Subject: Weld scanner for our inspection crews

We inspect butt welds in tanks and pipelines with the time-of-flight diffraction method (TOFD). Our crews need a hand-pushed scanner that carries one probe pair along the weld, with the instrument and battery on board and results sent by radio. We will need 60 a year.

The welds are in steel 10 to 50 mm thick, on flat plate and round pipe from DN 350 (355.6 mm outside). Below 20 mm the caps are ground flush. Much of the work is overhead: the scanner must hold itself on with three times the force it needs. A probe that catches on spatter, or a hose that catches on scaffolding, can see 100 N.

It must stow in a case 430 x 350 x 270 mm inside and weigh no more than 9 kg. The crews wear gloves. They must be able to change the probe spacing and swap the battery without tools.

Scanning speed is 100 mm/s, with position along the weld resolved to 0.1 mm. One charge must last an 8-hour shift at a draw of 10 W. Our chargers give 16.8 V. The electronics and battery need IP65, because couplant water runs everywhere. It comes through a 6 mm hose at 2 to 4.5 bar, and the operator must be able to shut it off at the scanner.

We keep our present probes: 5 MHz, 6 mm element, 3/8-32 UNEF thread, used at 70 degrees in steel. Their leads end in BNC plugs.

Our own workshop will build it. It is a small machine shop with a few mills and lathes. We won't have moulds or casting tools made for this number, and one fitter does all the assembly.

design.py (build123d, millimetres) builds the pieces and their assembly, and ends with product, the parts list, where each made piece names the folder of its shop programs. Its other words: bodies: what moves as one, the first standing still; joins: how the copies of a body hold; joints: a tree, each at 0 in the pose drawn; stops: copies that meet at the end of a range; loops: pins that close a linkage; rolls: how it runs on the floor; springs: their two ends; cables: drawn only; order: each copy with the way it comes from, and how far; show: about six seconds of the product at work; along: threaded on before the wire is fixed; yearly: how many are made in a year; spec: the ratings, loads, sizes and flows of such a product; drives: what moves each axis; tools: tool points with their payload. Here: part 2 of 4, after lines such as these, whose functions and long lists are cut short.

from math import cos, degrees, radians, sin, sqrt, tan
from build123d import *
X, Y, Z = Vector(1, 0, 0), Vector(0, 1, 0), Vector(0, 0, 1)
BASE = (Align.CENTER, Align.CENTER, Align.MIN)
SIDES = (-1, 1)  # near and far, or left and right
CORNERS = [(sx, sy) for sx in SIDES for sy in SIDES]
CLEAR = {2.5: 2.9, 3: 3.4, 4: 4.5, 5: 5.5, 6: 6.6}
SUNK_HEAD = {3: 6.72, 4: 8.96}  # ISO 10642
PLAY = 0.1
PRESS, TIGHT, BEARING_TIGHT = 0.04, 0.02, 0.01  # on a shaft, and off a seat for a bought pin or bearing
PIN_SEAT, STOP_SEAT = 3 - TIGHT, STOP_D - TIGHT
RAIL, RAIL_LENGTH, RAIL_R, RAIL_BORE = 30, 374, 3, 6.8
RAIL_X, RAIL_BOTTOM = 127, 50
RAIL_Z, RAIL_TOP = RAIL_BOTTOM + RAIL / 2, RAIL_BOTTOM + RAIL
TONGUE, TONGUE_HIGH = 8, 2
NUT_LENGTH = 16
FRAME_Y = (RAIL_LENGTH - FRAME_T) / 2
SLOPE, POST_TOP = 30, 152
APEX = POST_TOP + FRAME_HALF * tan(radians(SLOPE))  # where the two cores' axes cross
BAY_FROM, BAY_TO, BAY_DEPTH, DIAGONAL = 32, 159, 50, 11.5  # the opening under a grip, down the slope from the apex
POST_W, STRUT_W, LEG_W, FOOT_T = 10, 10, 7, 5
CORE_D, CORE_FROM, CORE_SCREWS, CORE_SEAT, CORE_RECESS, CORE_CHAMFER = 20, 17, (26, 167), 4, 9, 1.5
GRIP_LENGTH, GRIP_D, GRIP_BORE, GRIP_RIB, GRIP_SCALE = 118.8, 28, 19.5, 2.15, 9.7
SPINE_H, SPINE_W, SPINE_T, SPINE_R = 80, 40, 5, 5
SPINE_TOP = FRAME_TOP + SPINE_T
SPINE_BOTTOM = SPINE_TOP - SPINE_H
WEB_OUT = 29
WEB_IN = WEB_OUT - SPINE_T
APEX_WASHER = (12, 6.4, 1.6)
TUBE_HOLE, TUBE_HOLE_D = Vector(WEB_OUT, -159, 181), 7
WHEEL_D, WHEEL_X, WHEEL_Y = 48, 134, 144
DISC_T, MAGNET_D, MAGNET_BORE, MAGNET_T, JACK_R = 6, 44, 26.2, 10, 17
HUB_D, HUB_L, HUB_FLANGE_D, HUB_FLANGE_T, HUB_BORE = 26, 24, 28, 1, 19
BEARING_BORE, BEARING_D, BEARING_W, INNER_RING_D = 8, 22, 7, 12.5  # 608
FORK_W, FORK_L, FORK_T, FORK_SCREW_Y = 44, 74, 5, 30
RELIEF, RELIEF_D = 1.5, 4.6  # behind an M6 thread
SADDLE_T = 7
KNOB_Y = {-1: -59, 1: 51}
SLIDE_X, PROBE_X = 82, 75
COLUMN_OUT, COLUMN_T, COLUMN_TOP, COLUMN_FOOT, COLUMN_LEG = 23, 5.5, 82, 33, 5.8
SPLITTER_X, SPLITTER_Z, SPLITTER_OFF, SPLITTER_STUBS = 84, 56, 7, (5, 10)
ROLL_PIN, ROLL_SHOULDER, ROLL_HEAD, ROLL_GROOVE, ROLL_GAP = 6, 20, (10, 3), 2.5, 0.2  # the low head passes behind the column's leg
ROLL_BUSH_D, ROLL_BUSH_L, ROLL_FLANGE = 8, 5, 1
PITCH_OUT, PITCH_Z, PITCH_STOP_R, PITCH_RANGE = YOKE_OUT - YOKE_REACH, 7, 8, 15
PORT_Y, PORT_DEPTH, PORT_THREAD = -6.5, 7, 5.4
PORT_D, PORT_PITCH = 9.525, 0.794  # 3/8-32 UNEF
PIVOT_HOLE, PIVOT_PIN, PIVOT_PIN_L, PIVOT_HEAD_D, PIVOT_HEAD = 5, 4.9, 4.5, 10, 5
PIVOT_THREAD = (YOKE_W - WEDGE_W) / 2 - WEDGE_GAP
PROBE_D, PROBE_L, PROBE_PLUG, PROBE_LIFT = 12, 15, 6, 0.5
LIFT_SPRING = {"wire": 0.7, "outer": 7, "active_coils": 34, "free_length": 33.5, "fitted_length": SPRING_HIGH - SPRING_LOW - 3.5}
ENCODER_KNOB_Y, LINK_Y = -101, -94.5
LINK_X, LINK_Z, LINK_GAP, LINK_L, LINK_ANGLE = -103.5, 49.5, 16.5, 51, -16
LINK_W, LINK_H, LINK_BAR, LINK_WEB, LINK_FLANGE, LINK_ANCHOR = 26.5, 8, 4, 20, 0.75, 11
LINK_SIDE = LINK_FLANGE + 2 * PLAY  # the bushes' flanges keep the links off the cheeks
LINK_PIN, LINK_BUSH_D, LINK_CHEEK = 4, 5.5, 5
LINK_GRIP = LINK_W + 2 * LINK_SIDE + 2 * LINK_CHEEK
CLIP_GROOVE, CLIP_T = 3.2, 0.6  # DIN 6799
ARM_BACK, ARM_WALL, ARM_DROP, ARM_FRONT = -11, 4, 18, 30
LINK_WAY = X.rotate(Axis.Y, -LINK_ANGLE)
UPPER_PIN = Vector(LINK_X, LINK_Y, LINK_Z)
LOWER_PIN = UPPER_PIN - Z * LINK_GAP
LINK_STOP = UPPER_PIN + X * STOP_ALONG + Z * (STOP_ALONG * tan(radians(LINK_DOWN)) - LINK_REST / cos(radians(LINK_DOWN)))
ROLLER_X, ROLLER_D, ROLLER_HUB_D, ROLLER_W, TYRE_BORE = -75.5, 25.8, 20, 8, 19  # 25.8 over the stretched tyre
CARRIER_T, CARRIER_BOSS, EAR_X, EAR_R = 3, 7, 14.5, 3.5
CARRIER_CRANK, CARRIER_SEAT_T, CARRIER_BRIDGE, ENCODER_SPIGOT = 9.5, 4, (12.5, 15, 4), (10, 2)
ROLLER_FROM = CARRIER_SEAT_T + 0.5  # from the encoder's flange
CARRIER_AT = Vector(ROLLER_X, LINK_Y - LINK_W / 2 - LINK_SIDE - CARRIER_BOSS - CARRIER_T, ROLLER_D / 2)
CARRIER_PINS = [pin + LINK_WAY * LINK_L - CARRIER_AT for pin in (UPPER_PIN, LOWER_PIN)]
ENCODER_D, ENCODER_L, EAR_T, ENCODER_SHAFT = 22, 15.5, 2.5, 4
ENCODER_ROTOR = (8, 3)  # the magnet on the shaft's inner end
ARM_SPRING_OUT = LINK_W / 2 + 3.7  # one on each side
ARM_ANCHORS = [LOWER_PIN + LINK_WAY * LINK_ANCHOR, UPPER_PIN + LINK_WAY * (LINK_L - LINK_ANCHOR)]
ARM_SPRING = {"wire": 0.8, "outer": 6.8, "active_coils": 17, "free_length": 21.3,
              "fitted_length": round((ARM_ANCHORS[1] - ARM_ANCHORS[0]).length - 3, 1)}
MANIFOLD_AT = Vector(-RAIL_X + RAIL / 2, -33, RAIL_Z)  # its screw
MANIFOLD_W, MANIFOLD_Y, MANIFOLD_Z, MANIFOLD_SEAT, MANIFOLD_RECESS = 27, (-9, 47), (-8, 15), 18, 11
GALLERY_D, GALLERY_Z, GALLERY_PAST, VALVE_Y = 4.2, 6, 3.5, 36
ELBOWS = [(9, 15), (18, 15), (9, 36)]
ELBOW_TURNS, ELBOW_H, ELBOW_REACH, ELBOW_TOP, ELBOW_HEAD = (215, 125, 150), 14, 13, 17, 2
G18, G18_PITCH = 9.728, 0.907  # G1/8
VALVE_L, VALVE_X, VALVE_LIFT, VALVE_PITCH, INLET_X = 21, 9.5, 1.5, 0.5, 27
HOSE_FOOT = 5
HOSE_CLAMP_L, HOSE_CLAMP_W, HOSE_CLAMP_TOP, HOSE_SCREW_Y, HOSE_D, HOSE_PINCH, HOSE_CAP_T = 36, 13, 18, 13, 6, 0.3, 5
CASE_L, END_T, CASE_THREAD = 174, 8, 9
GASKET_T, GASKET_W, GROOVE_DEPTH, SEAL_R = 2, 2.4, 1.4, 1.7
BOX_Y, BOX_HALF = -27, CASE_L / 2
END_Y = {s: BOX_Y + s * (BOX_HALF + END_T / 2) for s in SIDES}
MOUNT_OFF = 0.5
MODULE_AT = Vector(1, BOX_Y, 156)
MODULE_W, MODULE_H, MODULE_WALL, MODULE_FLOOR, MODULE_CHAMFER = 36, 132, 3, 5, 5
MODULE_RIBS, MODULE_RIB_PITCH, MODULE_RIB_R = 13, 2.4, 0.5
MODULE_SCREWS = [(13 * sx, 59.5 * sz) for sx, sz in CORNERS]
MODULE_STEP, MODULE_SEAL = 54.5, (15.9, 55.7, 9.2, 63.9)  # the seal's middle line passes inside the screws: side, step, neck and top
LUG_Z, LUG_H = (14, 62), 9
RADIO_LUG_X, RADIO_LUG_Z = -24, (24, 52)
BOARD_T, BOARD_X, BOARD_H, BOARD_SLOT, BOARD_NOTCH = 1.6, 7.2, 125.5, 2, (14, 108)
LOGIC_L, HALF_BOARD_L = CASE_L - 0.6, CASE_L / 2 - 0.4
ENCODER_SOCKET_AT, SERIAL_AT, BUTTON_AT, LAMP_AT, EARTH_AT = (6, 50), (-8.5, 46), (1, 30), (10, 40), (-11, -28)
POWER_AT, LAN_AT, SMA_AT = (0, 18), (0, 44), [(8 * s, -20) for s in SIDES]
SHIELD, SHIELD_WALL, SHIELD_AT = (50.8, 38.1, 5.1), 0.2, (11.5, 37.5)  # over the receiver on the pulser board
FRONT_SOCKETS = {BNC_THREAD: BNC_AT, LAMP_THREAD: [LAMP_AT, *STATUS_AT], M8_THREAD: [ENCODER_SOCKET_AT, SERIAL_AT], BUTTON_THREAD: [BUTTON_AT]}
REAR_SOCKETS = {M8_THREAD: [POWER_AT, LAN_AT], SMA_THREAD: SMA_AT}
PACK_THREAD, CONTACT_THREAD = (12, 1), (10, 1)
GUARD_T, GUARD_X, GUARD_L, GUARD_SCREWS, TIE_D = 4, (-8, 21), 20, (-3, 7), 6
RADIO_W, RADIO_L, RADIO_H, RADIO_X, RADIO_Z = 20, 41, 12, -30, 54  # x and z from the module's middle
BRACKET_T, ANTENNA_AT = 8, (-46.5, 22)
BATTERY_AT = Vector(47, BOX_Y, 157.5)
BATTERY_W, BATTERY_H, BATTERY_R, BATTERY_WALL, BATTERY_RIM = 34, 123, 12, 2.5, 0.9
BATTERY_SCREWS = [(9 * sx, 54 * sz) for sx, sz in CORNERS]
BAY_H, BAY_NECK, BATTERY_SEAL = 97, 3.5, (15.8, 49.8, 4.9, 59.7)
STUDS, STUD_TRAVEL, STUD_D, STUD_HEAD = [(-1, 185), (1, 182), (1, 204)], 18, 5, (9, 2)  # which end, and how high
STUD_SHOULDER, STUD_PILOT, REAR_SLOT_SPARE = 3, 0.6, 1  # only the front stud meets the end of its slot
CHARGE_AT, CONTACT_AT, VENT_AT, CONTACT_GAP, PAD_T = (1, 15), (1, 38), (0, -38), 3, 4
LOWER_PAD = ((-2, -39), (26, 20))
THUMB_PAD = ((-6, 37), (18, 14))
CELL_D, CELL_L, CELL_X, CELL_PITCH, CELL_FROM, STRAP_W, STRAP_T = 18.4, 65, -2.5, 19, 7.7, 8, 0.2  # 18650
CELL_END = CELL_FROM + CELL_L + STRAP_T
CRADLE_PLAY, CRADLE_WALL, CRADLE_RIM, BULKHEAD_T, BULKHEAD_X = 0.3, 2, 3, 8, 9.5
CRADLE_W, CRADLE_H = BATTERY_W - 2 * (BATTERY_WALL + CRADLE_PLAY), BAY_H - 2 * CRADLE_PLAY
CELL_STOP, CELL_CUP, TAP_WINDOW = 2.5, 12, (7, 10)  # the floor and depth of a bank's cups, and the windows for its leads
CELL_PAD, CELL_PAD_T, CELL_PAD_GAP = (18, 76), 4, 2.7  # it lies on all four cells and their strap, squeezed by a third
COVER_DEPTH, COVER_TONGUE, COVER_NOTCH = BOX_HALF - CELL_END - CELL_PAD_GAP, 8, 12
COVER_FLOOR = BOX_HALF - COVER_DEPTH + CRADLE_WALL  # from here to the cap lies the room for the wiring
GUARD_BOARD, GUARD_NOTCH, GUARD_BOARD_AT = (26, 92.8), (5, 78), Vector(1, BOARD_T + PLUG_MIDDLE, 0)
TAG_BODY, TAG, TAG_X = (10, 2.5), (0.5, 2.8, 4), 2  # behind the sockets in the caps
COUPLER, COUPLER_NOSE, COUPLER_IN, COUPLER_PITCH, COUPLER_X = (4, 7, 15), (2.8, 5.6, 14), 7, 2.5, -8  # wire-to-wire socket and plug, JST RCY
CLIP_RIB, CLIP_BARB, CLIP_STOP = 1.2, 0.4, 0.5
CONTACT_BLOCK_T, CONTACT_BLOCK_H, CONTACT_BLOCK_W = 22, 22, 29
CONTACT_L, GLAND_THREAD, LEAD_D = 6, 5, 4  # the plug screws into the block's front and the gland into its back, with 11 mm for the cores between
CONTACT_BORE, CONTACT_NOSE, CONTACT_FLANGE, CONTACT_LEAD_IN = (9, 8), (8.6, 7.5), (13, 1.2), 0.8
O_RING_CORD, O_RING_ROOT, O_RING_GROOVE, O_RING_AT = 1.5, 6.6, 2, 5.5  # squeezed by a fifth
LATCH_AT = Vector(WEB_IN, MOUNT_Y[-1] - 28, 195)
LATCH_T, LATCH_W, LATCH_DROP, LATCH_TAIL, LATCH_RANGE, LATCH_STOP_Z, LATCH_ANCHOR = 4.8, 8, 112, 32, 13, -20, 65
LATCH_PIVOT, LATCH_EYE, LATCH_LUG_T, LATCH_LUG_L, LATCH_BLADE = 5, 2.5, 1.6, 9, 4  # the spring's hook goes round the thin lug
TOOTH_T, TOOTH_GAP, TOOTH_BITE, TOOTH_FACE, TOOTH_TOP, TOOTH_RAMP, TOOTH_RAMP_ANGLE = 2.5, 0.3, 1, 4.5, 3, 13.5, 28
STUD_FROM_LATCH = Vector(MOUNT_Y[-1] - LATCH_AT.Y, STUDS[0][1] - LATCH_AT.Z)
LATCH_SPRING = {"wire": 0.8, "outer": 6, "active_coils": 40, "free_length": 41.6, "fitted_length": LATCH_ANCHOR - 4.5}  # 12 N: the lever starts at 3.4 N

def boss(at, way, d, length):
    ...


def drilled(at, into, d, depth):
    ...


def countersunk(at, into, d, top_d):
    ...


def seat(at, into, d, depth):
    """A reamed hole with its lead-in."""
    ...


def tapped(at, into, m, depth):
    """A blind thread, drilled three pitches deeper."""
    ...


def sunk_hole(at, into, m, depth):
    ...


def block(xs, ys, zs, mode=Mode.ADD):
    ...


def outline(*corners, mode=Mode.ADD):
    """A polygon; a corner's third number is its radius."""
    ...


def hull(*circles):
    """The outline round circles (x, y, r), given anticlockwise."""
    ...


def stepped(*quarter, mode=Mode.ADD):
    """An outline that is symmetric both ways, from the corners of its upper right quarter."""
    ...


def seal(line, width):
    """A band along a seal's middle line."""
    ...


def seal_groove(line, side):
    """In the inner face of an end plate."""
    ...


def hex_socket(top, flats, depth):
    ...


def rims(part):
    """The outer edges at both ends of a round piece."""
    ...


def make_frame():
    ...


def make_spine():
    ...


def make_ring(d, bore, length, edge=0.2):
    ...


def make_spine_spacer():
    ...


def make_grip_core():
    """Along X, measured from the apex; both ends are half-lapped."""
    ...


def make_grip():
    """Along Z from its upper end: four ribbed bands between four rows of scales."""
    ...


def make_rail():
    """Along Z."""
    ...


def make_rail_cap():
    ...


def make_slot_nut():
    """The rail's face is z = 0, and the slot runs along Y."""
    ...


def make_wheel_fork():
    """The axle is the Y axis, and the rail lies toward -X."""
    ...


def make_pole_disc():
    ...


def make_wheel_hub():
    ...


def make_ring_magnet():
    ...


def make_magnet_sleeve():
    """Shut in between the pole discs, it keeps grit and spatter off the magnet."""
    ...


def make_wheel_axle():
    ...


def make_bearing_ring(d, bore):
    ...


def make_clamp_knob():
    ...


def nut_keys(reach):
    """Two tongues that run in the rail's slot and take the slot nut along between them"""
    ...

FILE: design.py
def make_pivot_screw():
    with BuildPart() as screw:
        Cylinder(PIVOT_HEAD_D / 2, PIVOT_HEAD, align=BASE)
        chamfer(rims(screw.part), 0.5)
        boss((0, 0, PIVOT_HEAD), Z, 6, 2)
        boss((0, 0, -RELIEF), -Z, 6, PIVOT_THREAD - RELIEF)
        chamfer(screw.edges().sort_by(Axis.Z)[0], (6 - PIVOT_PIN) / 2)
        boss((0, 0, 0), -Z, RELIEF_D, RELIEF)
        boss((0, 0, -PIVOT_THREAD), -Z, PIVOT_PIN, PIVOT_PIN_L)
        chamfer(screw.edges().sort_by(Axis.Z)[0], 0.4)
    return screw.part


def make_probe():
    """Its face bears on the floor of the port, and its shoulder stays clear."""
    with BuildPart() as probe:
        boss((0, 0, PROBE_LIFT), Z, PROBE_D, PROBE_L - PROBE_LIFT)
        chamfer(rims(probe.part), 0.6)
        boss((0, 0, PROBE_L), Z, 5, PROBE_PLUG)
        boss((0, 0, PROBE_LIFT), -Z, PORT_D, PROBE_LIFT + PORT_THREAD - 1.2)
        boss((0, 0, 0), -Z, 8.4, PORT_DEPTH)
    return probe.part


def make_barb():
    with BuildPart() as barb:
        with BuildSketch():
            RegularPolygon(2.5, 6, major_radius=False)
        extrude(amount=2.5)
        boss((0, 0, 0), -Z, 3, 4.5)
        boss((0, 0, 0), Z, 2.2, 7)
        drilled((0, 0, 7), -Z, 1.2, 12)
    return barb.part


def stub_way(side):
    return Vector(side, -0.7, 0.2).normalized()


def make_splitter(side):
    """Its stud points to +Y; one 4 mm tube comes in at the top, and two thin ones leave beside it."""
    with BuildPart() as splitter:
        boss((0, -SPLITTER_OFF, -6), Z, 9, 21)
        chamfer(rims(splitter.part), 0.8)
        for z in (-2, 4, 10):
            boss((0, -SPLITTER_OFF, z), Z, 9.8, 3.5)
        boss((0, 0, 0), -Y, 6, SPLITTER_OFF)
        boss((0, 0, 0), Y, 4, COLUMN_T - 0.5)
        for z in SPLITTER_STUBS:
            boss((0, -SPLITTER_OFF, z), stub_way(side), 2.6, 9)
        drilled((0, -SPLITTER_OFF, 15), -Z, 4, 12)
    return splitter.part


def make_spring(sizes):
    with BuildPart() as spring:
        Cylinder(sizes["outer"] / 2, sizes["fitted_length"], align=BASE)
        drilled((0, 0, 0), Z, sizes["outer"] - 2 * sizes["wire"], sizes["fitted_length"])
    return spring.part


def make_lift_spring():
    return make_spring(LIFT_SPRING)


def make_arm_spring():
    return make_spring(ARM_SPRING)


def make_latch_spring():
    return make_spring(LATCH_SPRING)


# Encoder arm
def make_encoder_saddle():
    """On top of the left-hand rail, with the knob at the origin."""
    at = Vector(-RAIL_X, ENCODER_KNOB_Y, RAIL_TOP)
    middle, wall = LINK_Y - ENCODER_KNOB_Y, RAIL / 2 + ARM_WALL
    low = (LOWER_PIN - at).Z - 5
    with BuildPart() as saddle:
        with BuildSketch(Plane.XZ.offset(-middle)):
            outline((ARM_BACK, 0), (RAIL / 2, 0), (RAIL / 2, -ARM_DROP), (wall, -ARM_DROP), (wall, low, 4), (ARM_FRONT, low, 4), (ARM_FRONT, SADDLE_T, 4), (ARM_BACK, SADDLE_T))
        extrude(amount=LINK_GRIP / 2, both=True)
        with BuildSketch(Plane.YZ.offset(wall)):
            half = LINK_W / 2 + LINK_SIDE
            outline((middle - half, low - 1), (middle + half, low - 1), (middle + half, 0, 4.5), (middle - half, 0, 4.5))
        extrude(amount=ARM_FRONT, mode=Mode.SUBTRACT)
        nut_keys(LINK_GRIP / 2 - middle)
        drilled((0, 0, SADDLE_T), -Z, CLEAR[6], SADDLE_T)
        for pin in (UPPER_PIN, LOWER_PIN):
            seat(pin - at - Y * LINK_GRIP / 2, Y, LINK_PIN, LINK_GRIP)
        for s in SIDES:
            seat(LINK_STOP - at + Y * s * LINK_GRIP / 2, -Y * s, PIN_SEAT, LINK_CHEEK)
    return saddle.part


def make_encoder_link():
    with BuildPart() as link:
        with BuildSketch(Plane.XZ):
            hull((0, 0, LINK_H / 2), (LINK_L, 0, LINK_H / 2))
        extrude(amount=LINK_W / 2, both=True)
        with BuildSketch():
            with Locations((LINK_L / 2, 0)):
                Circle(5.5)
                with GridLocations(LINK_WEB + 30, 0, 2, 1):
                    RectangleRounded(30, LINK_W - 2 * LINK_BAR, 4.5)
        extrude(amount=LINK_H, both=True, mode=Mode.SUBTRACT)
        for x in (0, LINK_L):
            seat((x, -LINK_W / 2, 0), Y, LINK_BUSH_D, LINK_W)
        for x in (LINK_ANCHOR, LINK_L - LINK_ANCHOR):
            for s in SIDES:
                seat((x, s * LINK_W / 2, 0), -Y * s, PIN_SEAT, LINK_BAR + 1)
    return link.part


def make_link_pin():
    """Pressed in under its head; the rest is a running fit."""
    with BuildPart() as pin:
        Cylinder(3, 1.5, align=BASE)
        chamfer(pin.edges().sort_by(Axis.Z)[-1], 0.5)
        boss((0, 0, 0), -Z, LINK_PIN - 0.04, LINK_GRIP + 2.2)
        chamfer(pin.edges().sort_by(Axis.Z)[0], 0.3)
        boss((0, 0, 0), -Z, LINK_PIN + 0.03, LINK_CHEEK - 1)
        with Locations((0, 0, -LINK_CHEEK)):
            Cone((LINK_PIN - 0.04) / 2, (LINK_PIN + 0.03) / 2, 1, align=BASE)
        drilled((0, 0, -LINK_GRIP - 0.1), -Z, LINK_PIN, CLIP_T + 0.1)
        boss((0, 0, -LINK_GRIP - 0.1), -Z, CLIP_GROOVE, CLIP_T + 0.1)
    return pin.part


def make_encoder_carrier():
    """The roller's axis is the Y axis. The pins' plate begins at y = 0; a bridge cranks the encoder's seat forward, and the roller runs free behind it."""
    with BuildPart() as carrier:
        with BuildSketch(Plane.XZ, mode=Mode.PRIVATE) as pins:
            hull(CARRIER_BRIDGE, *[(p.X, p.Z, LINK_H / 2) for p in reversed(CARRIER_PINS)])
        with BuildSketch(Plane.XZ.offset(CARRIER_CRANK), mode=Mode.PRIVATE) as ears:
            hull((-EAR_X, 0, EAR_R), (0, 0, ENCODER_SPIGOT[0] / 2 + 3), (EAR_X, 0, EAR_R), CARRIER_BRIDGE)
        extrude(ears.sketch, CARRIER_CRANK, dir=Y)
        extrude(pins.sketch, CARRIER_CRANK, dir=-Y, mode=Mode.INTERSECT)
        extrude(ears.sketch, CARRIER_SEAT_T, dir=Y)
        extrude(pins.sketch, CARRIER_T, dir=Y)
        for p in CARRIER_PINS:
            boss((p.X, CARRIER_T, p.Z), Y, LINK_H, CARRIER_BOSS)
            seat((p.X, 0, p.Z), Y, LINK_PIN, CARRIER_T + CARRIER_BOSS)
        seat((0, -CARRIER_CRANK, 0), Y, ENCODER_SPIGOT[0], CARRIER_SEAT_T)
        for s in SIDES:
            drilled((s * EAR_X, -CARRIER_CRANK, 0), Y, 2.5, CARRIER_SEAT_T)
    return carrier.part


def make_encoder():
    """Its flange lies on y = 0, and its lead leaves upward."""
    with BuildPart() as encoder:
        with BuildSketch(Plane.XZ):
            for s in SIDES:
                hull((0, 0, ENCODER_D / 2 + 0.5), (s * EAR_X, 0, EAR_R))
        extrude(amount=EAR_T)
        boss((0, 0, 0), -Y, ENCODER_D, ENCODER_L)
        fillet(encoder.edges().sort_by(Axis.Y)[0], 0.6)
        boss((0, 0, 0), Y, ENCODER_SPIGOT[0] - TIGHT, ENCODER_SPIGOT[1])
        drilled((0, -9, 0), Y, ENCODER_SHAFT + 0.04, 9 + ENCODER_SPIGOT[1])
        drilled((0, -9, 0), Y, ENCODER_ROTOR[0] + 2 * PLAY, ENCODER_ROTOR[1] + 2 * PLAY)
        for s in SIDES:
            drilled((s * EAR_X, 0, 0), -Y, CLEAR[2.5], EAR_T)
    return encoder.part


def make_encoder_shaft():
    end = ROLLER_FROM + ROLLER_W - 0.3
    with BuildPart() as shaft:
        boss((0, -8.9, 0), Y, ENCODER_SHAFT - 0.02, 8.9 + end)
        boss((0, -8.9, 0), Y, *ENCODER_ROTOR)
        block((-2, 2), (ROLLER_FROM + 0.5, end), (ENCODER_SHAFT / 2 - 0.4, 3), Mode.SUBTRACT)
    return shaft.part


def make_roller():
    with BuildPart() as roller:
        Cylinder(ROLLER_HUB_D / 2, ROLLER_W, align=BASE)
        chamfer(roller.edges().sort_by(Axis.Z)[-1], 0.5)
        Cylinder(ROLLER_HUB_D / 2 + 1, 1, align=BASE)
        seat((0, 0, ROLLER_W), -Z, ENCODER_SHAFT, ROLLER_W)
        drilled((ROLLER_HUB_D / 2, 0, ROLLER_W / 2), -X, 3, ROLLER_HUB_D / 2)
    return roller.part


def make_tyre():
    """A ring of 19 x 25: its bore as bought, and its tread as it stands stretched on the roller."""
    return make_ring(ROLLER_D, TYRE_BORE, ROLLER_W - 1, 0.6)


# Water
def make_manifold():
    """Its face on the rail is x = 0, with the screw at the origin."""
    far, top = MANIFOLD_Y[1], MANIFOLD_Z[1]
    with BuildPart() as manifold:
        block((0, MANIFOLD_W), MANIFOLD_Y, MANIFOLD_Z)
        block((-TONGUE_HIGH, 0), (NUT_LENGTH / 2 + 2, far), (-TONGUE / 2, TONGUE / 2))
        drilled((0, 0, 0), X, CLEAR[6], MANIFOLD_W)
        drilled((MANIFOLD_SEAT, 0, 0), X, MANIFOLD_RECESS, MANIFOLD_W)
        x, y = ELBOWS[0]
        for mouth, into, depth in (((MANIFOLD_W, y, GALLERY_Z), -X, MANIFOLD_W - x), ((x, far, GALLERY_Z), -Y, far - y)):
            drilled(mouth, into, GALLERY_D, depth + GALLERY_PAST)
            drilled(mouth, into, 5, 6.3)
        drilled((MANIFOLD_W, VALVE_Y, GALLERY_Z), -X, G18, 7.5)
        drilled((MANIFOLD_W, VALVE_Y, GALLERY_Z), -X, 8.8, 10)
        drilled((MANIFOLD_W, VALVE_Y, GALLERY_Z), -X, GALLERY_D, MANIFOLD_W - x + GALLERY_PAST)
        for x, y in ELBOWS:
            drilled((x, y, top), -Z, 5, 5.7)
            drilled((x, y, top), -Z, GALLERY_D, top - GALLERY_Z)
    return manifold.part


def make_elbow():
    """A banjo: it stands still while its hollow screw is turned from above."""
    with BuildPart() as elbow:
        with BuildSketch():
            RegularPolygon(3.5, 6, major_radius=False)
        extrude(amount=ELBOW_TOP)
        boss((0, 0, 0), Z, 8.4, 2)
        boss((0, 0, ELBOW_H), X, 5.6, ELBOW_REACH - 3)
        boss((ELBOW_REACH - 5, 0, ELBOW_H), X, 7, 5)
        drilled((0, 0, 0), Z, 5, ELBOW_TOP)
        drilled((0, 0, ELBOW_H), X, 2.5, ELBOW_REACH)
    return elbow.part


def make_elbow_screw():
    """The ring groove and the two seals are left out"""
    with BuildPart() as screw:
        boss((0, 0, ELBOW_TOP), Z, 7, ELBOW_HEAD)
        chamfer(screw.edges().sort_by(Axis.Z)[-1], 0.6)
        boss((0, 0, -4.5), Z, 5, ELBOW_TOP + 4.5)
        hex_socket(ELBOW_TOP + ELBOW_HEAD, 3, 2.2)
        drilled((0, 0, -4.5), Z, 2.5, ELBOW_H + 6)
        drilled((0, 0, ELBOW_H), X, 2.5, ELBOW_REACH)
    return screw.part


def make_valve_body():
    """Water comes in from +X, rises through the seat and leaves by the stub at -X."""
    with BuildPart() as valve:
        block((0, VALVE_L), (-7.5, 7.5), (-7.5, 7.5))
        chamfer(valve.edges().filter_by(Axis.X), 2)
        boss((0, 0, 0), -X, G18, 6)
        boss((VALVE_X, 0, 0), Z, 15, 12)
        drilled((VALVE_L, 0, 0), -X, G18, 6.5)
        drilled((VALVE_L - 6, 0, -3), -X, 3, VALVE_L - 6 - VALVE_X + 1.5)
        drilled((VALVE_X, 0, -3), Z, 3, 4)
        drilled((VALVE_X, 0, 0), Z, 6, 12)
        drilled((-6, 0, 1.6), X, 3, VALVE_X + 6)
    return valve.part


def make_valve_spindle():
    """Drawn open; z = 0 is its seat."""
    with BuildPart() as spindle:
        boss((0, 0, VALVE_LIFT), Z, 4, 4)
        boss((0, 0, 5), Z, 6, 10)
        boss((0, 0, 14), Z, 25, 16)
        fillet(spindle.edges().sort_by(Axis.Z)[-1], 1)
        for k in range(12):
            drilled((X * 14.3).rotate(Axis.Z, 30 * k) + Z * 14, Z, 5, 16)
    return spindle.part


def make_hose_inlet():
    with BuildPart() as inlet:
        boss((0, 0, 0), -X, G18, 6)
        boss((0, 0, 0), X, 11, INLET_X)
        block((INLET_X - 7, INLET_X + 7), (-8, 8), (-8, 8))
        chamfer(inlet.edges().filter_by(Axis.X).filter_by(lambda e: abs(e.length - 14) < 0.01), 1.5)
        boss((INLET_X, 0, 0), Z, 9, 17)
        boss((INLET_X + 2, -8, -3), -Y, 5.5, 1.5)  # the head of its swivel's retaining screw
        drilled((INLET_X + 2, -9.5, -3), Y, 2.5, 1.2)
        drilled((-6, 0, 0), X, 6, INLET_X + 7)
        drilled((INLET_X, 0, -3), Z, HOSE_D, 20)
    return inlet.part


def make_hose_clamp():
    """Grips the supply hose. Its face on the rail is x = 0, with the screw at the origin."""
    with BuildPart() as clamp:
        with BuildSketch(Plane.XZ):
            outline((0, -7), (0, HOSE_CLAMP_TOP), (-HOSE_CLAMP_W, HOSE_CLAMP_TOP), (-HOSE_CLAMP_W, 7), (-HOSE_FOOT, 7), (-HOSE_FOOT, -7))
        extrude(amount=HOSE_CLAMP_L / 2, both=True)
        drilled((0, 0, 0), -X, CLEAR[6], HOSE_FOOT)
        with BuildSketch(Plane.YZ):
            with Locations((0, HOSE_CLAMP_TOP + HOSE_PINCH)):
                Circle(HOSE_D / 2)
        extrude(amount=-HOSE_CLAMP_W, mode=Mode.SUBTRACT)
        for s in SIDES:
            block((0, TONGUE_HIGH), (s * (NUT_LENGTH / 2 + 2), s * HOSE_CLAMP_L / 2), (-TONGUE / 2, TONGUE / 2))
            drilled((-HOSE_CLAMP_W / 2 - 2, s * HOSE_SCREW_Y, HOSE_CLAMP_TOP), -Z, 4, HOSE_CLAMP_TOP - 7)
    return clamp.part


def make_hose_cap():
    with BuildPart() as cap:
        with BuildSketch():
            RectangleRounded(HOSE_CLAMP_W - 4, HOSE_CLAMP_L, 3)
            with GridLocations(0, 2 * HOSE_SCREW_Y, 1, 2):
                Circle(CLEAR[4] / 2, mode=Mode.SUBTRACT)
        extrude(amount=HOSE_CAP_T)
        drilled((-HOSE_CLAMP_W / 2, 0, -HOSE_PINCH), X, HOSE_D, HOSE_CLAMP_W)
    return cap.part


# Ultrasonic module: sections lie in XZ, about the module's middle
def module_outline(lugs=()):
    w, h, c = MODULE_W / 2, MODULE_H / 2, MODULE_CHAMFER
    edge = lambda s: [p for x, z in lugs if x * s > 0 for p in ((s * w, z - LUG_H / 2, 2.5), (x, z - LUG_H / 2, 1), (x, z + LUG_H / 2, 1), (s * w, z + LUG_H / 2, 2.5))]
    right = edge(1)[:-2] + [(edge(1)[-2][0], h, 1)] if lugs else [(w, h, 2)]
    outline((c - w, -h, 2), (w - c, -h, 2), (w, c - h, 2), *right, (-w, h, 2), *reversed(edge(-1)), (-w, c - h, 2))


def module_room():
    w, h, rib, slot = MODULE_W / 2 - MODULE_WALL, MODULE_H / 2 - MODULE_FLOOR, BOARD_X + BOARD_SLOT / 2, BOARD_H / 2 + 0.25
    stepped((w, MODULE_STEP, 1), (rib, MODULE_STEP, 1), (rib, slot, 0.4), (rib - BOARD_SLOT, slot), (rib - BOARD_SLOT, h), mode=Mode.SUBTRACT)


def make_module_case():
    with BuildPart() as case:
        with BuildSketch(Plane.XZ):
            module_outline()
            module_room()
            with Locations((0, MODULE_H / 2)), GridLocations(MODULE_RIB_PITCH, 0, MODULE_RIBS, 1):
                Circle(MODULE_RIB_R, mode=Mode.SUBTRACT)
        extrude(amount=CASE_L / 2, both=True)
        for s in SIDES:
            for x, z in MODULE_SCREWS:
                tapped((x, s * CASE_L / 2, z), -Y * s, 3, CASE_THREAD)
    return case.part


def make_gasket(line):
    with BuildPart() as gasket:
        with BuildSketch():
            seal(line, GASKET_W)
        extrude(amount=GASKET_T)
    return gasket.part


def make_module_gasket():
    return make_gasket(MODULE_SEAL)


def make_module_plate(side, sockets, lugs=()):
    face, web = side * END_T / 2, WEB_IN - MODULE_AT.X
    with BuildPart() as plate:
        with BuildSketch(Plane.XZ):
            module_outline([(web, z) for z in LUG_Z] + [(RADIO_LUG_X - LUG_H / 2, z) for z in lugs])
            for at, d in [(at, d) for (d, _), places in sockets.items() for at in places] + [((RADIO_LUG_X, z), CLEAR[4]) for z in lugs]:
                with Locations(at):
                    Circle(d / 2, mode=Mode.SUBTRACT)
        extrude(amount=END_T / 2, both=True)
        seal_groove(MODULE_SEAL, side)
        for x, z in MODULE_SCREWS:
            sunk_hole((x, face, z), -Y * side, 3, END_T)
        for z in LUG_Z:
            tapped((web, side * MOUNT_OFF, z), -X, 4, 6.1)
        if lugs:
            tapped((EARTH_AT[0], face, EARTH_AT[1]), Y, 3, 5)
            for x in GUARD_SCREWS:
                tapped((x, 0, -MODULE_H / 2), Z, 3, 7)
    return plate.part


def make_front_plate():
    return make_module_plate(-1, FRONT_SOCKETS, RADIO_LUG_Z)


def make_rear_plate():
    return make_module_plate(1, REAR_SOCKETS)


def make_board(length, notched):
    with BuildPart() as board:
        with BuildSketch():
            Rectangle(length, BOARD_H)
            with Locations(*[(s * length / 2, 0) for s in notched]):  # room for the leads, and for a finger at the plugs
                RectangleRounded(2 * BOARD_NOTCH[0], BOARD_NOTCH[1], 2, mode=Mode.SUBTRACT)
        extrude(amount=BOARD_T)
    return board.part


def make_logic_board():
    return make_board(LOGIC_L, SIDES)


def make_pulser_board():
    return make_board(HALF_BOARD_L, [-1])


def make_power_board():
    return make_board(HALF_BOARD_L, [1])


def make_receiver_shield():
    """A soldered frame and its clip-on lid, drawn as one can"""
    with BuildPart() as can:
        Box(*SHIELD, align=BASE)
        Box(SHIELD[0] - 2 * SHIELD_WALL, SHIELD[1] - 2 * SHIELD_WALL, SHIELD[2] - SHIELD_WALL, align=BASE, mode=Mode.SUBTRACT)
    return can.part


def make_plug_guard():
    """Under the front plate; it shields the probe plugs, and its hole takes a tie for their leads."""
    (left, right), back = GUARD_X, END_T / 2
    with BuildPart() as guard:
        with BuildSketch():
            outline((left, back, 2), (left, back - GUARD_L, 8), (right, back - GUARD_L, 8), (right, back, 2))
            with Locations((left + 7, back - GUARD_L + 6.5)):
                Circle(TIE_D / 2, mode=Mode.SUBTRACT)
            with Locations(*[(x, 0) for x in GUARD_SCREWS]):
                Circle(CLEAR[3] / 2, mode=Mode.SUBTRACT)
        extrude(amount=-GUARD_T)
    return guard.part


def make_radio_bracket():
    edge, (ax, az) = -MODULE_W / 2 - 1, ANTENNA_AT
    with BuildPart() as bracket:
        with BuildSketch(Plane.XZ):
            outline((edge, 18, 2), (edge, RADIO_Z + RADIO_H, 1), (RADIO_X, RADIO_Z + RADIO_H, 1), (RADIO_X, RADIO_Z, 1.5), (ax - 4.5, RADIO_Z, 1),
                    (ax - 4.5, az, 1), (ax + 4.5, az, 1.6), (ax + 4.5, 4, 2), (ax + 12, 4, 2), (ax + 12, 29, 3), (edge - 9, 29, 3), (edge - 9, 18, 2))
            outline((ax + 2, az + 10, 3), (edge - 12, RADIO_Z - 6, 3), (ax + 2, RADIO_Z - 6, 3), mode=Mode.SUBTRACT)
            with Locations(*[(RADIO_LUG_X, z) for z in RADIO_LUG_Z]):
                Circle(2, mode=Mode.SUBTRACT)
        extrude(amount=BRACKET_T / 2, both=True)
        sunk_hole((edge, 0, RADIO_Z + RADIO_H / 2), -X, 3, edge - RADIO_X)
        tapped((ax, 0, az), Z, 4, 6)
    return bracket.part


def make_radio():
    """The origin is its mounting hole."""
    with BuildPart() as radio:
        block((-RADIO_W, 0), (-RADIO_L / 2, RADIO_L / 2), (-RADIO_H / 2, RADIO_H / 2))
        chamfer(radio.edges().filter_by(Axis.Y).group_by(Axis.Z)[0], 1.6)
        boss((-RADIO_W - 0.5, -RADIO_L / 2, 0), Y, 6, 14)
        boss((-RADIO_W - 0.5, -RADIO_L / 2, 0), -Y, 4.5, 1.2)
        boss((-RADIO_W / 2, RADIO_L / 2, 0), Y, 8, 6)
        drilled((0, 0, 0), -X, 3, 6.5)
    return radio.part


def make_antenna():
    with BuildPart() as antenna:
        boss((0, 0, 0), Z, 4, 5)
        boss((0, 0, 0), -Z, 7, 7)
        with Locations(Plane((0, 0, -5), z_dir=(-Z).rotate(Axis.Y, 7))):
            Cone(3, 1.6, 42, align=BASE)
    return antenna.part


def make_panel_part(thread, length, flange, steps, bore=None):
    """A socket, button or lamp that screws into a panel at z = 0; steps are (d, height) above its flange."""
    with BuildPart() as part:
        boss((0, 0, 0), -Z, thread, length)
        z = 0
        for d, height in [flange, *steps]:
            boss((0, 0, z), Z, d, height)
            z += height
        if bore:
            drilled((0, 0, z), -Z, *bore)
    return part.part


def make_bnc_plug():
    """Its mouth is z = 0."""
    with BuildPart() as plug:
        boss((0, 0, 0), Z, 13, 12)
        for z in (0, 4, 8):
            boss((0, 0, z), Z, 14.5, 2.8)
        boss((0, 0, 12), Z, 10, 9)
        chamfer(plug.edges().sort_by(Axis.Z)[-1], 1)
        drilled((0, 0, 0), Z, 9.58, 9)
        drilled((0, 0, 21), -Z, 3.2, 3)
    return plug.part


def m8_contacts(poles, z, male):
    """Pins, or the holes that take them, from z upward."""
    with Locations((0, 0, z)), PolarLocations(1.7, poles):
        Cylinder((0.6 if poles > 4 else 1) / 2 + (0 if male else 0.02), 4, align=BASE, mode=Mode.ADD if male else Mode.SUBTRACT)


def make_m8_socket(poles, male=False):
    with BuildPart() as socket:
        add(make_panel_part(8, END_T - 1, (10, 2), [(8, 5.5)], (5.5, 4.5) if male else None))
        m8_contacts(poles, 3 if male else 3.5, male)
    return socket.part


def make_angle_plug(poles, male=True):
    """An M8 plug; its mouth is z = 0, and the lead leaves toward +X."""
    with BuildPart() as plug:
        boss((0, 0, 0), Z, 10, 18)
        fillet(plug.edges().sort_by(Axis.Z)[-1], 2)
        boss((0, 0, 13), X, 7.5, 14)
        drilled((0, 0, 0), Z, 8, 6)
        if not male:
            boss((0, 0, 1.5), Z, 5.4, 4.5)
        m8_contacts(poles, 2 if male else 1.5, male)
    return plug.part


# Battery: sections lie in XZ, about the battery's middle
def battery_room():
    w, h = BATTERY_W / 2 - BATTERY_WALL, BATTERY_H / 2 - BATTERY_WALL - 0.5
    stepped((w, BAY_H / 2, 1), (BAY_NECK, BAY_H / 2, 1), (BAY_NECK, h, 2), mode=Mode.SUBTRACT)


def make_battery_case():
    flat, mid = BATTERY_W / 2 - BATTERY_R, BATTERY_H / 2 - BATTERY_R
    ribs = [(x, BATTERY_H / 2) for x in (-3.4, 0, 3.4)] + [(s * (flat + BATTERY_R * sin(radians(a))), mid + BATTERY_R * cos(radians(a))) for s in SIDES for a in (9, 25, 41, 57, 73)]
    with BuildPart() as case:
        with BuildSketch(Plane.XZ):
            RectangleRounded(BATTERY_W, BATTERY_H, BATTERY_R)
            battery_room()
            with Locations(*[(x, s * z) for x, z in ribs for s in SIDES]):
                Circle(0.6, mode=Mode.SUBTRACT)
        extrude(amount=CASE_L / 2, both=True)
        for s in SIDES:
            for x, z in BATTERY_SCREWS:
                tapped((x, s * CASE_L / 2, z), -Y * s, 3, CASE_THREAD)
    return case.part


def make_battery_gasket():
    return make_gasket(BATTERY_SEAL)


def make_battery_cap(side, *sockets):
    w, h, face = BATTERY_W + 2 * BATTERY_RIM, BATTERY_H + 2 * BATTERY_RIM, side * END_T / 2
    with BuildPart() as cap:
        with BuildSketch(Plane.XZ):
            RectangleRounded(w, h, BATTERY_R + BATTERY_RIM)
            with Locations(*sockets):
                Circle(PACK_THREAD[0] / 2, mode=Mode.SUBTRACT)
        extrude(amount=END_T / 2, both=True)
        seal_groove(BATTERY_SEAL, side)
        if side < 0:
            with BuildSketch(Plane.XZ.offset(END_T / 2)):
                for at, size in (LOWER_PAD, THUMB_PAD):
                    with Locations(at):
                        RectangleRounded(*size, 2)
            extrude(amount=PAD_T)
        for x, z in BATTERY_SCREWS:
            sunk_hole((x, face, z), -Y * side, 3, END_T)
        for z in (z for end, z in STUDS if end == side):
            drilled((-w / 2, side * MOUNT_OFF, z - BATTERY_AT.Z), X, STUD_D, STUD_PILOT)
            tapped((STUD_PILOT - w / 2, side * MOUNT_OFF, z - BATTERY_AT.Z), X, 4, 6.1)
    return cap.part


def make_front_cap():
    return make_battery_cap(-1, CHARGE_AT)


def make_rear_cap():
    return make_battery_cap(1, CONTACT_AT, VENT_AT)

def make_cell_cradle():
    """Each bank slides in from its end, through a bulkhead and into four cups. The protection board stands in slots between the cups' floors."""
    w, h, inner = CRADLE_W / 2, CRADLE_H / 2, CELL_FROM - STRAP_T
    back, rim, board, slot = CRADLE_WALL - w, h - CRADLE_RIM, GUARD_BOARD_AT.Y - BOARD_T / 2, GUARD_BOARD[1] / 2 + CRADLE_PLAY
    with BuildPart() as cradle:
        block((-w, w), (-CELL_END, CELL_END), (-h, h))
        chamfer(cradle.edges().filter_by(Axis.Y), 1)
        block((back, w), (-CELL_END, CELL_END), (-rim, rim), Mode.SUBTRACT)
        block((back, w), (board - BOARD_SLOT / 2, board + BOARD_SLOT / 2), (-slot, slot), Mode.SUBTRACT)
        for s in SIDES:
            for start, end in ((inner - CELL_STOP, inner + CELL_CUP), (CELL_END - 2 * BULKHEAD_T, CELL_END - BULKHEAD_T)):  # the leads pass beside them
                block((back, BULKHEAD_X), (s * start, s * end), (-rim, rim))
            for k in range(4):
                drilled((CELL_X, s * inner, (k - 1.5) * CELL_PITCH), Y * s, CELL_D + 3 * PLAY, CELL_END)
            block((CELL_X - STRAP_W / 2 - 0.5, CELL_X + STRAP_W / 2 + 0.5), (s * inner, s * CELL_END), (-1.5 * CELL_PITCH, 1.5 * CELL_PITCH), Mode.SUBTRACT)
            for z in (-CELL_PITCH, CELL_PITCH):
                block((CELL_X, w), (s * inner, s * (inner + TAP_WINDOW[0])), (z - TAP_WINDOW[1] / 2, z + TAP_WINDOW[1] / 2), Mode.SUBTRACT)
    return cradle.part


def make_cell_cover():
    """A tray whose rim, at y = 0, bears on a cap. Its floor presses the pad onto a bank and walls the cells off from the cap, the socket and its leads."""
    w, h, floor = CRADLE_W / 2, CRADLE_H / 2, CRADLE_WALL - COVER_DEPTH
    tongue, face, top, end = h - CRADLE_RIM - CRADLE_PLAY, COUPLER[0] / 2 + PLAY, floor + COUPLER[1] + PLAY, COUPLER[2] / 2 + PLAY
    with BuildPart() as cover:
        block((-w, w), (-COVER_DEPTH, 0), (-h, h))
        chamfer(cover.edges().filter_by(Axis.Y), 1)
        block((CRADLE_WALL - w, w - CRADLE_WALL), (floor, 0), (CRADLE_WALL - h, h - CRADLE_WALL), Mode.SUBTRACT)
        block((BULKHEAD_X, w), (-COVER_DEPTH, 0), (-COVER_NOTCH / 2, COVER_NOTCH / 2), Mode.SUBTRACT)  # for the leads, and for gas on its way to the vent
        for s in SIDES:  # two tongues go between the cradle's rims
            block((CRADLE_WALL + CRADLE_PLAY - w, BULKHEAD_X), (-COVER_DEPTH - COVER_TONGUE, -COVER_DEPTH), (s * (tongue - CRADLE_WALL), s * tongue))
        chamfer(cover.edges().group_by(Axis.Y)[0], 0.6)
        with BuildSketch():  # the clip of the pack's socket
            for s in SIDES:
                outline(*[(COUPLER_X + s * x, y) for x, y in ((face, floor), (face, top), (face - CLIP_BARB - PLAY, top), (face + CLIP_BARB, top + 1.6), (face + CLIP_RIB, top + 1.6), (face + CLIP_RIB, floor))])
        extrude(amount=end - 1, both=True)
        for s in SIDES:
            block((COUPLER_X - face, COUPLER_X + face), (floor, floor + CLIP_STOP), (s * end, s * (end + CLIP_RIB)))
    return cover.part


def make_coupler_nose(grown=0):
    """The plug's section, along Z; one cut corner keys it."""
    x, y = COUPLER_NOSE[0] / 2 + grown, COUPLER_NOSE[1] / 2 + grown
    with BuildPart() as nose:
        with BuildSketch():
            outline((-x, -y), (x, -y), (x, y - 0.6), (x - 0.6, y), (-x, y))
        extrude(amount=-COUPLER_NOSE[2])
    return nose.part


def make_pack_socket():
    """Its mouth looks down"""
    with BuildPart() as socket:
        Box(*COUPLER)
        with Locations((0, 0, COUPLER_IN - COUPLER[2] / 2)):
            add(make_coupler_nose(), mode=Mode.SUBTRACT)
    return socket.part


def make_cap_plug():
    return make_coupler_nose(TIGHT / 2)


def make_cell_pad():
    """It presses each cell of a bank into its cup, and covers the live strap."""
    with BuildPart() as pad:
        with BuildSketch():
            RectangleRounded(*CELL_PAD, 2)
        extrude(amount=CELL_PAD_T)
    return pad.part


def make_cell_bank():
    """Four 18650 cells along Y, two and two in series, as the pack assembler welds them; its terminals are the short straps at y = 0"""
    with BuildPart() as bank:
        for k in range(4):
            way = Y if k > 1 else -Y
            foot = Vector(0, CELL_L * (k < 2), (k - 1.5) * CELL_PITCH)
            boss(foot, way, CELL_D, CELL_L - 1.2)
            boss(foot, way, 6.6, CELL_L)
        with Locations((0, CELL_L + STRAP_T / 2, 0)):
            Box(STRAP_W, STRAP_T, 3 * CELL_PITCH + STRAP_W)
        with Locations(*[(0, -STRAP_T / 2, s * CELL_PITCH) for s in SIDES]):
            Box(STRAP_W, STRAP_T, CELL_PITCH + STRAP_W)
    return bank.part


def make_protection_board():
    with BuildPart() as board:
        with BuildSketch():
            Rectangle(*GUARD_BOARD)
            with Locations((GUARD_BOARD[0] / 2, 0)):  # the leads pass here; the case's wall behind the two ears keeps the board in its slots
                RectangleRounded(2 * GUARD_NOTCH[0], GUARD_NOTCH[1], 2, mode=Mode.SUBTRACT)
        extrude(amount=BOARD_T)
    return board.part


def solder_tags():
    """The back of a socket in a battery cap"""
    boss((0, 0, -END_T), -Z, *TAG_BODY)
    with Locations((0, 0, -END_T - TAG_BODY[1] - TAG[2])), GridLocations(2 * TAG_X, 0, 2, 1):
        Box(*TAG, align=BASE)


def make_charge_socket():
    with BuildPart() as socket:
        with BuildSketch():
            outline((-7.5, -9, 5), (7.5, -9, 5), (7.5, 11, 1), (-7.5, 11, 1))
        extrude(amount=4)
        boss((-7, 10, 4), X, 4, 14)
        boss((0, 0, 0), -Z, PACK_THREAD[0], END_T)
        solder_tags()
    return socket.part


def make_battery_socket():
    with BuildPart() as socket:
        add(make_panel_part(PACK_THREAD[0], END_T, (15, 1), [], CONTACT_BORE))
        countersunk((0, 0, 1), -Z, CONTACT_BORE[0], CONTACT_BORE[0] + 2 * CONTACT_LEAD_IN)
        solder_tags()
    return socket.part


def make_battery_plug():
    with BuildPart() as plug:
        add(make_panel_part(CONTACT_THREAD[0], CONTACT_L, CONTACT_FLANGE, [CONTACT_NOSE]))
        chamfer(plug.edges().sort_by(Axis.Z)[-1], CONTACT_LEAD_IN)
        drilled((0, 0, O_RING_AT - O_RING_GROOVE / 2), Z, CONTACT_BORE[0], O_RING_GROOVE)
        boss((0, 0, O_RING_AT - O_RING_GROOVE / 2), Z, O_RING_ROOT, O_RING_GROOVE)
    return plug.part


def make_contact_seal():
    with BuildPart() as ring:
        Torus((O_RING_ROOT + O_RING_CORD) / 2, O_RING_CORD / 2)
    return ring.part


def make_contact_block():
    """Its face on the web is x = 0, and its face toward the battery y = 0."""
    with BuildPart() as holder:
        with BuildSketch(Plane.XZ):
            h = CONTACT_BLOCK_H / 2
            outline((0, -h), (CONTACT_BLOCK_W, -h, 6), (CONTACT_BLOCK_W, h, 6), (0, h))
        extrude(amount=-CONTACT_BLOCK_T)
        drilled((BATTERY_AT.X + CONTACT_AT[0] - WEB_OUT, 0, 0), Y, CONTACT_THREAD[0], CONTACT_BLOCK_T)
        for s in SIDES:
            tapped((0, CONTACT_BLOCK_T / 2, 6 * s), X, 4, 8.5)
    return holder.part


def make_cable_gland():
    with BuildPart() as gland:
        with BuildSketch():
            RegularPolygon(6, 6, major_radius=False)
        extrude(amount=7)
        boss((0, 0, 0), Z, 11, 11)
        fillet(gland.edges().sort_by(Axis.Z)[-1], 2)
        boss((0, 0, 0), -Z, CONTACT_THREAD[0], GLAND_THREAD)
        drilled((0, 0, -GLAND_THREAD), Z, LEAD_D, GLAND_THREAD + 11)
    return gland.part


def make_grommet():
    with BuildPart() as grommet:
        Cylinder(TUBE_HOLE_D / 2, SPINE_T)
        for s in SIDES:
            boss((0, 0, s * SPINE_T / 2), Z * s, TUBE_HOLE_D + 1.6, 1)
        Cylinder(2.5, SPINE_T + 2, mode=Mode.SUBTRACT)
    return grommet.part


def make_latch():
    """Its pivot is the X axis, and the web's inner face x = 0. The tooth drops in front of the battery's first stud."""
    w, crank, lug = LATCH_W / 2, SPINE_BOTTOM - LATCH_AT.Z - 5, LATCH_TAIL + 3 - LATCH_LUG_L
    way = STUD_FROM_LATCH.normalized()
    up, face = way.rotate(Axis.Z, 90), STUD_FROM_LATCH - way * (STUD_HEAD[0] / 2 + TOOTH_GAP)
    tip, heel = face - up * TOOTH_BITE, face + up * TOOTH_FACE
    ramp = tip - X.rotate(Axis.Z, -TOOTH_RAMP_ANGLE) * TOOTH_RAMP
    tooth = [(ramp.X, ramp.Y), (tip.X, tip.Y), (heel.X, heel.Y), (heel.X, TOOTH_TOP, 3)]
    with BuildPart() as latch:
        with BuildSketch(Plane.YZ):
            outline((-w, -LATCH_DROP, w - 0.5), (w, -LATCH_DROP, w - 0.5), (w, ramp.Y, 3.2), *tooth, (3, 10, 4), (3, LATCH_TAIL + 3, 2.5), (-3, LATCH_TAIL + 3, 2.5), (-6, 3, 6), (-6, -3, 3), (-w, -6))
            with Locations((0, LATCH_TAIL)):
                Circle(LATCH_EYE / 2, mode=Mode.SUBTRACT)
        extrude(amount=SPINE_T, both=True)
        block((0, SPINE_T), (-50, 50), (crank, 50), Mode.SUBTRACT)
        block((-SPINE_T, 0), (-50, 50), (-LATCH_DROP, crank - 8), Mode.SUBTRACT)
        block((LATCH_LUG_T - LATCH_T, 0), (-50, 50), (lug, 50), Mode.SUBTRACT)
        for xs in ((-SPINE_T, -LATCH_T), (LATCH_BLADE, SPINE_T)):
            block(xs, (-50, 50), (-LATCH_DROP, 50), Mode.SUBTRACT)
        with BuildSketch(Plane.YZ):
            outline(*tooth, (ramp.X, TOOTH_TOP, 3))
        extrude(amount=TOOTH_T)
        seat((-LATCH_T, 0, 0), X, LATCH_PIVOT, LATCH_T)
    return latch.part


# Standard parts
def make_cap_screw(m, length):
    with BuildPart() as screw:
        Cylinder({2.5: 4.5, 3: 5.5, 4: 7, 5: 8.5, 6: 10}[m] / 2, m, align=BASE)
        chamfer(screw.edges().sort_by(Axis.Z)[-1], m / 12)
        boss((0, 0, 0), -Z, m, length)
        chamfer(screw.edges().sort_by(Axis.Z)[0], m / 10)
        hex_socket(m, {2.5: 2, 3: 2.5, 4: 3, 5: 4, 6: 5}[m], 0.55 * m)
    return screw.part


def make_button_screw(m, length, collar=None):
    r, h = {3: 5.7, 4: 7.6, 5: 9.5, 6: 10.5}[m] / 2, 0.55 * m
    with BuildPart() as screw:
        with BuildSketch(Plane.XZ):
            with BuildLine():
                Polyline((0.4 * r, h), (0, h), (0, -length), (0.4 * m, -length), (m / 2, m / 10 - length), (m / 2, 0), (r, 0), (r, 0.15 * h))
                RadiusArc((r, 0.15 * h), (0.4 * r, h), -1.15 * r)
            make_face()
        revolve(axis=Axis.Z)
        if collar:
            boss((0, 0, 0), Z, collar, m / 5)
        hex_socket(h, {3: 2, 4: 2.5, 5: 3, 6: 4}[m], 0.6 * h)
    return screw.part


def make_sunk_screw(m, length):
    with BuildPart() as screw:
        with Locations(Plane((0, 0, 0), z_dir=-Z)):
            Cone(SUNK_HEAD[m] / 2, m / 2, (SUNK_HEAD[m] - m) / 2, align=BASE)
        boss((0, 0, 0), -Z, m, length)
        chamfer(screw.edges().sort_by(Axis.Z)[0], m / 10)
        hex_socket(0, {3: 2, 4: 2.5}[m], 0.4 * m)
    return screw.part


def make_set_screw(m, length):
    with BuildPart() as screw:
        boss((0, 0, 0), -Z, m, length)
        chamfer(screw.edges().sort_by(Axis.Z)[0], m / 10)
        hex_socket(0, m / 2, m / 2)
    return screw.part


def make_shoulder_screw(d, shoulder, low=None):
    """The shoulder's end is z = 0; low: diameter and height of a low head."""
    across, head = low or (d + 4, d / 2 + 1.5)
    with BuildPart() as screw:
        boss((0, 0, shoulder), Z, across, head)
        chamfer(rims(screw.part), head / 10)
        boss((0, 0, 0), Z, d - 0.03, shoulder)
        boss((0, 0, 0), -Z, d - 1, d)
        chamfer(screw.edges().sort_by(Axis.Z)[0], 0.4)
        hex_socket(shoulder + head, d / 2, 0.6 * head)
    return screw.part


def make_pin(d, length, neck=None):
    """A grooved pin, drawn plain; with a neck so far from its upper end, it takes a spring's hook"""
    with BuildPart() as pin:
        Cylinder(d / 2, length, align=BASE)
        chamfer(rims(pin.part), 0.3)
        if neck:
            drilled((0, 0, length - neck - 0.7), Z, d, 1.4)
            boss((0, 0, length - neck - 0.7), Z, d / 2, 1.4)
    return pin.part


def make_bush(d, bore, length, flange):
    with BuildPart() as bush:
        Cylinder((d + PRESS) / 2, length, align=BASE)
        boss((0, 0, 0), -Z, d + 4, flange)
        drilled((0, 0, -flange), Z, bore + 0.03, length + flange)
    return bush.part


def make_clip():
    with BuildPart() as clip:
        Cylinder(3.5, CLIP_T, align=BASE)
        drilled((0, 0, 0), Z, CLIP_GROOVE, CLIP_T)
        block((0, 4), (-1.35, 1.35), (0, CLIP_T), Mode.SUBTRACT)
    return clip.part


# Places
def facing(at, z, x=None):
    """A place whose Z axis points that way: out of the work, for a screw."""
    return Plane(Vector(at), x_dir=x, z_dir=z).location


def holder(side, x, out, z):
    return Vector(x, KNOB_Y[side] + side * out, z)


def toward_weld(side, x, out, z):
    """A place in a holder whose Y axis points to the weld."""
    return Pos(holder(side, x, out, z)) * Rot(0, 0, 90 + 90 * side)


def wedge_place(side):
    return toward_weld(side, PROBE_X, PITCH_OUT, PITCH_Z)


def wheel_place(sx, sy):
    return Pos(sx * WHEEL_X, sy * WHEEL_Y, WHEEL_D / 2)


def core_place(sx, sy):
    return Pos(0, sy * FRAME_Y, APEX) * Rot(0, 0, 90 - 90 * sx) * Rot(0, SLOPE, 0)


def on_panel(box, side, at, out=0):
    """A point outside an end plate of the module or the battery."""
    return Vector(box.X + at[0], END_Y[side] + side * (END_T / 2 + out), box.Z + at[1])


def point(place, *at):
    return (place * Pos(*at)).position


WHEEL_TURNS = {(-1, -1): 40, (1, -1): 98, (-1, 1): 0, (1, 1): 0}
GRIP_TURNS = {(-1, -1): 18, (1, -1): 0, (-1, 1): 18, (1, 1): 40}
VALVE_AT = MANIFOLD_AT + Vector(MANIFOLD_W, VALVE_Y, GALLERY_Z)
ENCODER_AT = CARRIER_AT - Y * CARRIER_CRANK
BRACKET_AT = Vector(MODULE_AT.X, END_Y[-1] + (END_T + BRACKET_T) / 2, MODULE_AT.Z)
RADIO_AT = BRACKET_AT + Vector(RADIO_X, 0, RADIO_Z + RADIO_H / 2)
ELBOW_PLACES = [Pos(MANIFOLD_AT + Vector(x, y, MANIFOLD_Z[1])) * Rot(0, 0, turn) for (x, y), turn in zip(ELBOWS, ELBOW_TURNS)]
PLUG_PLACES = [facing(on_panel(MODULE_AT, side, at, 2), Y * side, way) for side, at, way in
               ((-1, ENCODER_SOCKET_AT, Vector(-3, 0, -4)), (1, POWER_AT, Vector(1, 0, -2)), (1, LAN_AT, Vector(-1, 0, 2)))]
SPLITTER_PLACES = {s: toward_weld(s, SPLITTER_X, COLUMN_OUT + COLUMN_T, SPLITTER_Z) for s in SIDES}
LINK_PINS = [UPPER_PIN, LOWER_PIN, UPPER_PIN + LINK_WAY * LINK_L, LOWER_PIN + LINK_WAY * LINK_L]
ARM_SPRING_WAY = (ARM_ANCHORS[1] - ARM_ANCHORS[0]).normalized()
ARM_SPRING_FROM = [ARM_ANCHORS[0] + Y * s * ARM_SPRING_OUT + ARM_SPRING_WAY * 1.5 for s in SIDES]
LATCH_SPRING_FROM = LATCH_AT + Vector(LATCH_LUG_T / 2 - LATCH_T, 3, LATCH_TAIL)
LOGIC_PLACE = facing(MODULE_AT + X * (BOARD_X + BOARD_T / 2), -X, -Y)
PULSER_PLACE, POWER_PLACE = [facing(MODULE_AT + Vector(-BOARD_X - BOARD_T / 2, s * (HALF_BOARD_L / 2 + PLAY), 0), X, Y) for s in SIDES]
PROTECTION_PLACE = facing(BATTERY_AT + GUARD_BOARD_AT, -Y, X)
COUPLER_AT = {s: BATTERY_AT + Vector(COUPLER_X, s * (COVER_FLOOR + COUPLER[1] / 2), 0) for s in SIDES}
CONTACT_PLACE = facing(on_panel(BATTERY_AT, 1, CONTACT_AT, CONTACT_GAP), -Y)

if __name__ == "__main__":
    frame, core, grip, rail, cap, nut = make_frame(), make_grip_core(), make_grip(), make_rail(), make_rail_cap(), make_slot_nut()
    fork, disc, hub, magnet, axle = make_wheel_fork(), make_pole_disc(), make_wheel_hub(), make_ring_magnet(), make_wheel_axle()
    outer_ring, inner_ring = make_bearing_ring(BEARING_D, INNER_RING_D), make_bearing_ring(INNER_RING_D, BEARING_BORE)
    knob, link, link_pin, link_bush = make_clamp_knob(), make_encoder_link(), make_link_pin(), make_bush(LINK_BUSH_D, LINK_PIN, LINK_BAR - LINK_FLANGE, LINK_FLANGE)
    along_axle = lambda c, y: wheel_place(*c) * Pos(0, y, 0) * Rot(0, WHEEL_TURNS[c], 0) * Rot(-90, 0, 0)
    roll_bush = make_bush(ROLL_BUSH_D, ROLL_PIN, ROLL_BUSH_L, ROLL_FLANGE)
    in_groove = lambda box, s: facing(box + Y * s * (BOX_HALF + GROOVE_DEPTH), -Y * s, X)
    assembly = Compound(children=[
        Pos() * make_spine(),  # Spine-1
        *[Pos(0, s * FRAME_Y, 0) * frame for s in SIDES],  # Frame
        *[Pos(0, s * FRAME_Y, SPINE_BOTTOM + SPINE_T) * make_spine_spacer() for s in SIDES],  # Spine spacer
        *[Pos(0, s * FRAME_Y, SPINE_TOP) * make_ring(*APEX_WASHER, 0.3) for s in SIDES],  # Apex washer
        *[facing((0, s * FRAME_Y, SPINE_TOP + APEX_WASHER[2]), Z) * make_button_screw(6, 14) for s in SIDES],  # Apex screw
        *[facing((0, s * FRAME_Y, SPINE_BOTTOM), -Z) * make_button_screw(6, 20) for s in SIDES],  # Node screw
        *[core_place(*c) * core for c in CORNERS],  # Grip core
        *[core_place(*c) * Pos(BAY_TO - 0.2 - GRIP_LENGTH, 0, 0) * Rot(c[0] * GRIP_TURNS[c], 0, 0) * Rot(0, 90, 0) * grip for c in CORNERS],  # Grip
        *[core_place(*c) * Pos(along, 0, CORE_SEAT) * make_cap_screw(5, 14) for c in CORNERS for along in CORE_SCREWS],  # Core screw
        *[facing((s * RAIL_X, 0, RAIL_Z), Y, X) * rail for s in SIDES],  # Rail
        *[facing((sx * RAIL_X, sy * RAIL_LENGTH / 2, RAIL_Z), Y * sy, X) * cap for sx, sy in CORNERS],  # Rail cap
        *[Pos(sx * RAIL_X, sy * FRAME_Y, RAIL_TOP) * nut for sx, sy in CORNERS],  # Foot nut
        *[Pos(sx * RAIL_X, sy * FRAME_Y, RAIL_TOP + FOOT_T) * make_cap_screw(6, 12) for sx, sy in CORNERS],  # Foot screw

        *[wheel_place(sx, sy) * Rot(0, 0, 90 - 90 * sx) * fork for sx, sy in CORNERS],  # Wheel fork
        *[facing((sx * RAIL_X, sy * WHEEL_Y + s * FORK_SCREW_Y, RAIL_BOTTOM), -Z, X) * nut for sx, sy in CORNERS for s in SIDES],  # Fork nut
        *[facing((sx * RAIL_X, sy * WHEEL_Y + s * FORK_SCREW_Y, RAIL_BOTTOM - FORK_T), -Z) * make_button_screw(6, 12) for sx, sy in CORNERS for s in SIDES],  # Fork screw
        *[along_axle(c, -HUB_L / 2) * hub for c in CORNERS],  # Wheel hub
        *[along_axle(c, y) * disc for c in CORNERS for y in (-MAGNET_T / 2 - DISC_T, MAGNET_T / 2)],  # Pole disc
        *[along_axle(c, -MAGNET_T / 2) * magnet for c in CORNERS],  # Ring magnet
        *[along_axle(c, (PLAY - MAGNET_T) / 2) * make_magnet_sleeve() for c in CORNERS],  # Magnet sleeve
        *[along_axle(c, s * (MAGNET_T / 2 + DISC_T)) * Pos(k * JACK_R, 0, 0) * Rot(90 - 90 * s, 0, 0) * make_set_screw(3, DISC_T) for c in CORNERS for s in SIDES for k in SIDES],  # Jack screw
        *[along_axle(c, y) * outer_ring for c in CORNERS for y in (-HUB_L / 2, HUB_L / 2 - BEARING_W)],  # Outer ring
        *[along_axle(c, y) * inner_ring for c in CORNERS for y in (-HUB_L / 2, HUB_L / 2 - BEARING_W)],  # Inner ring
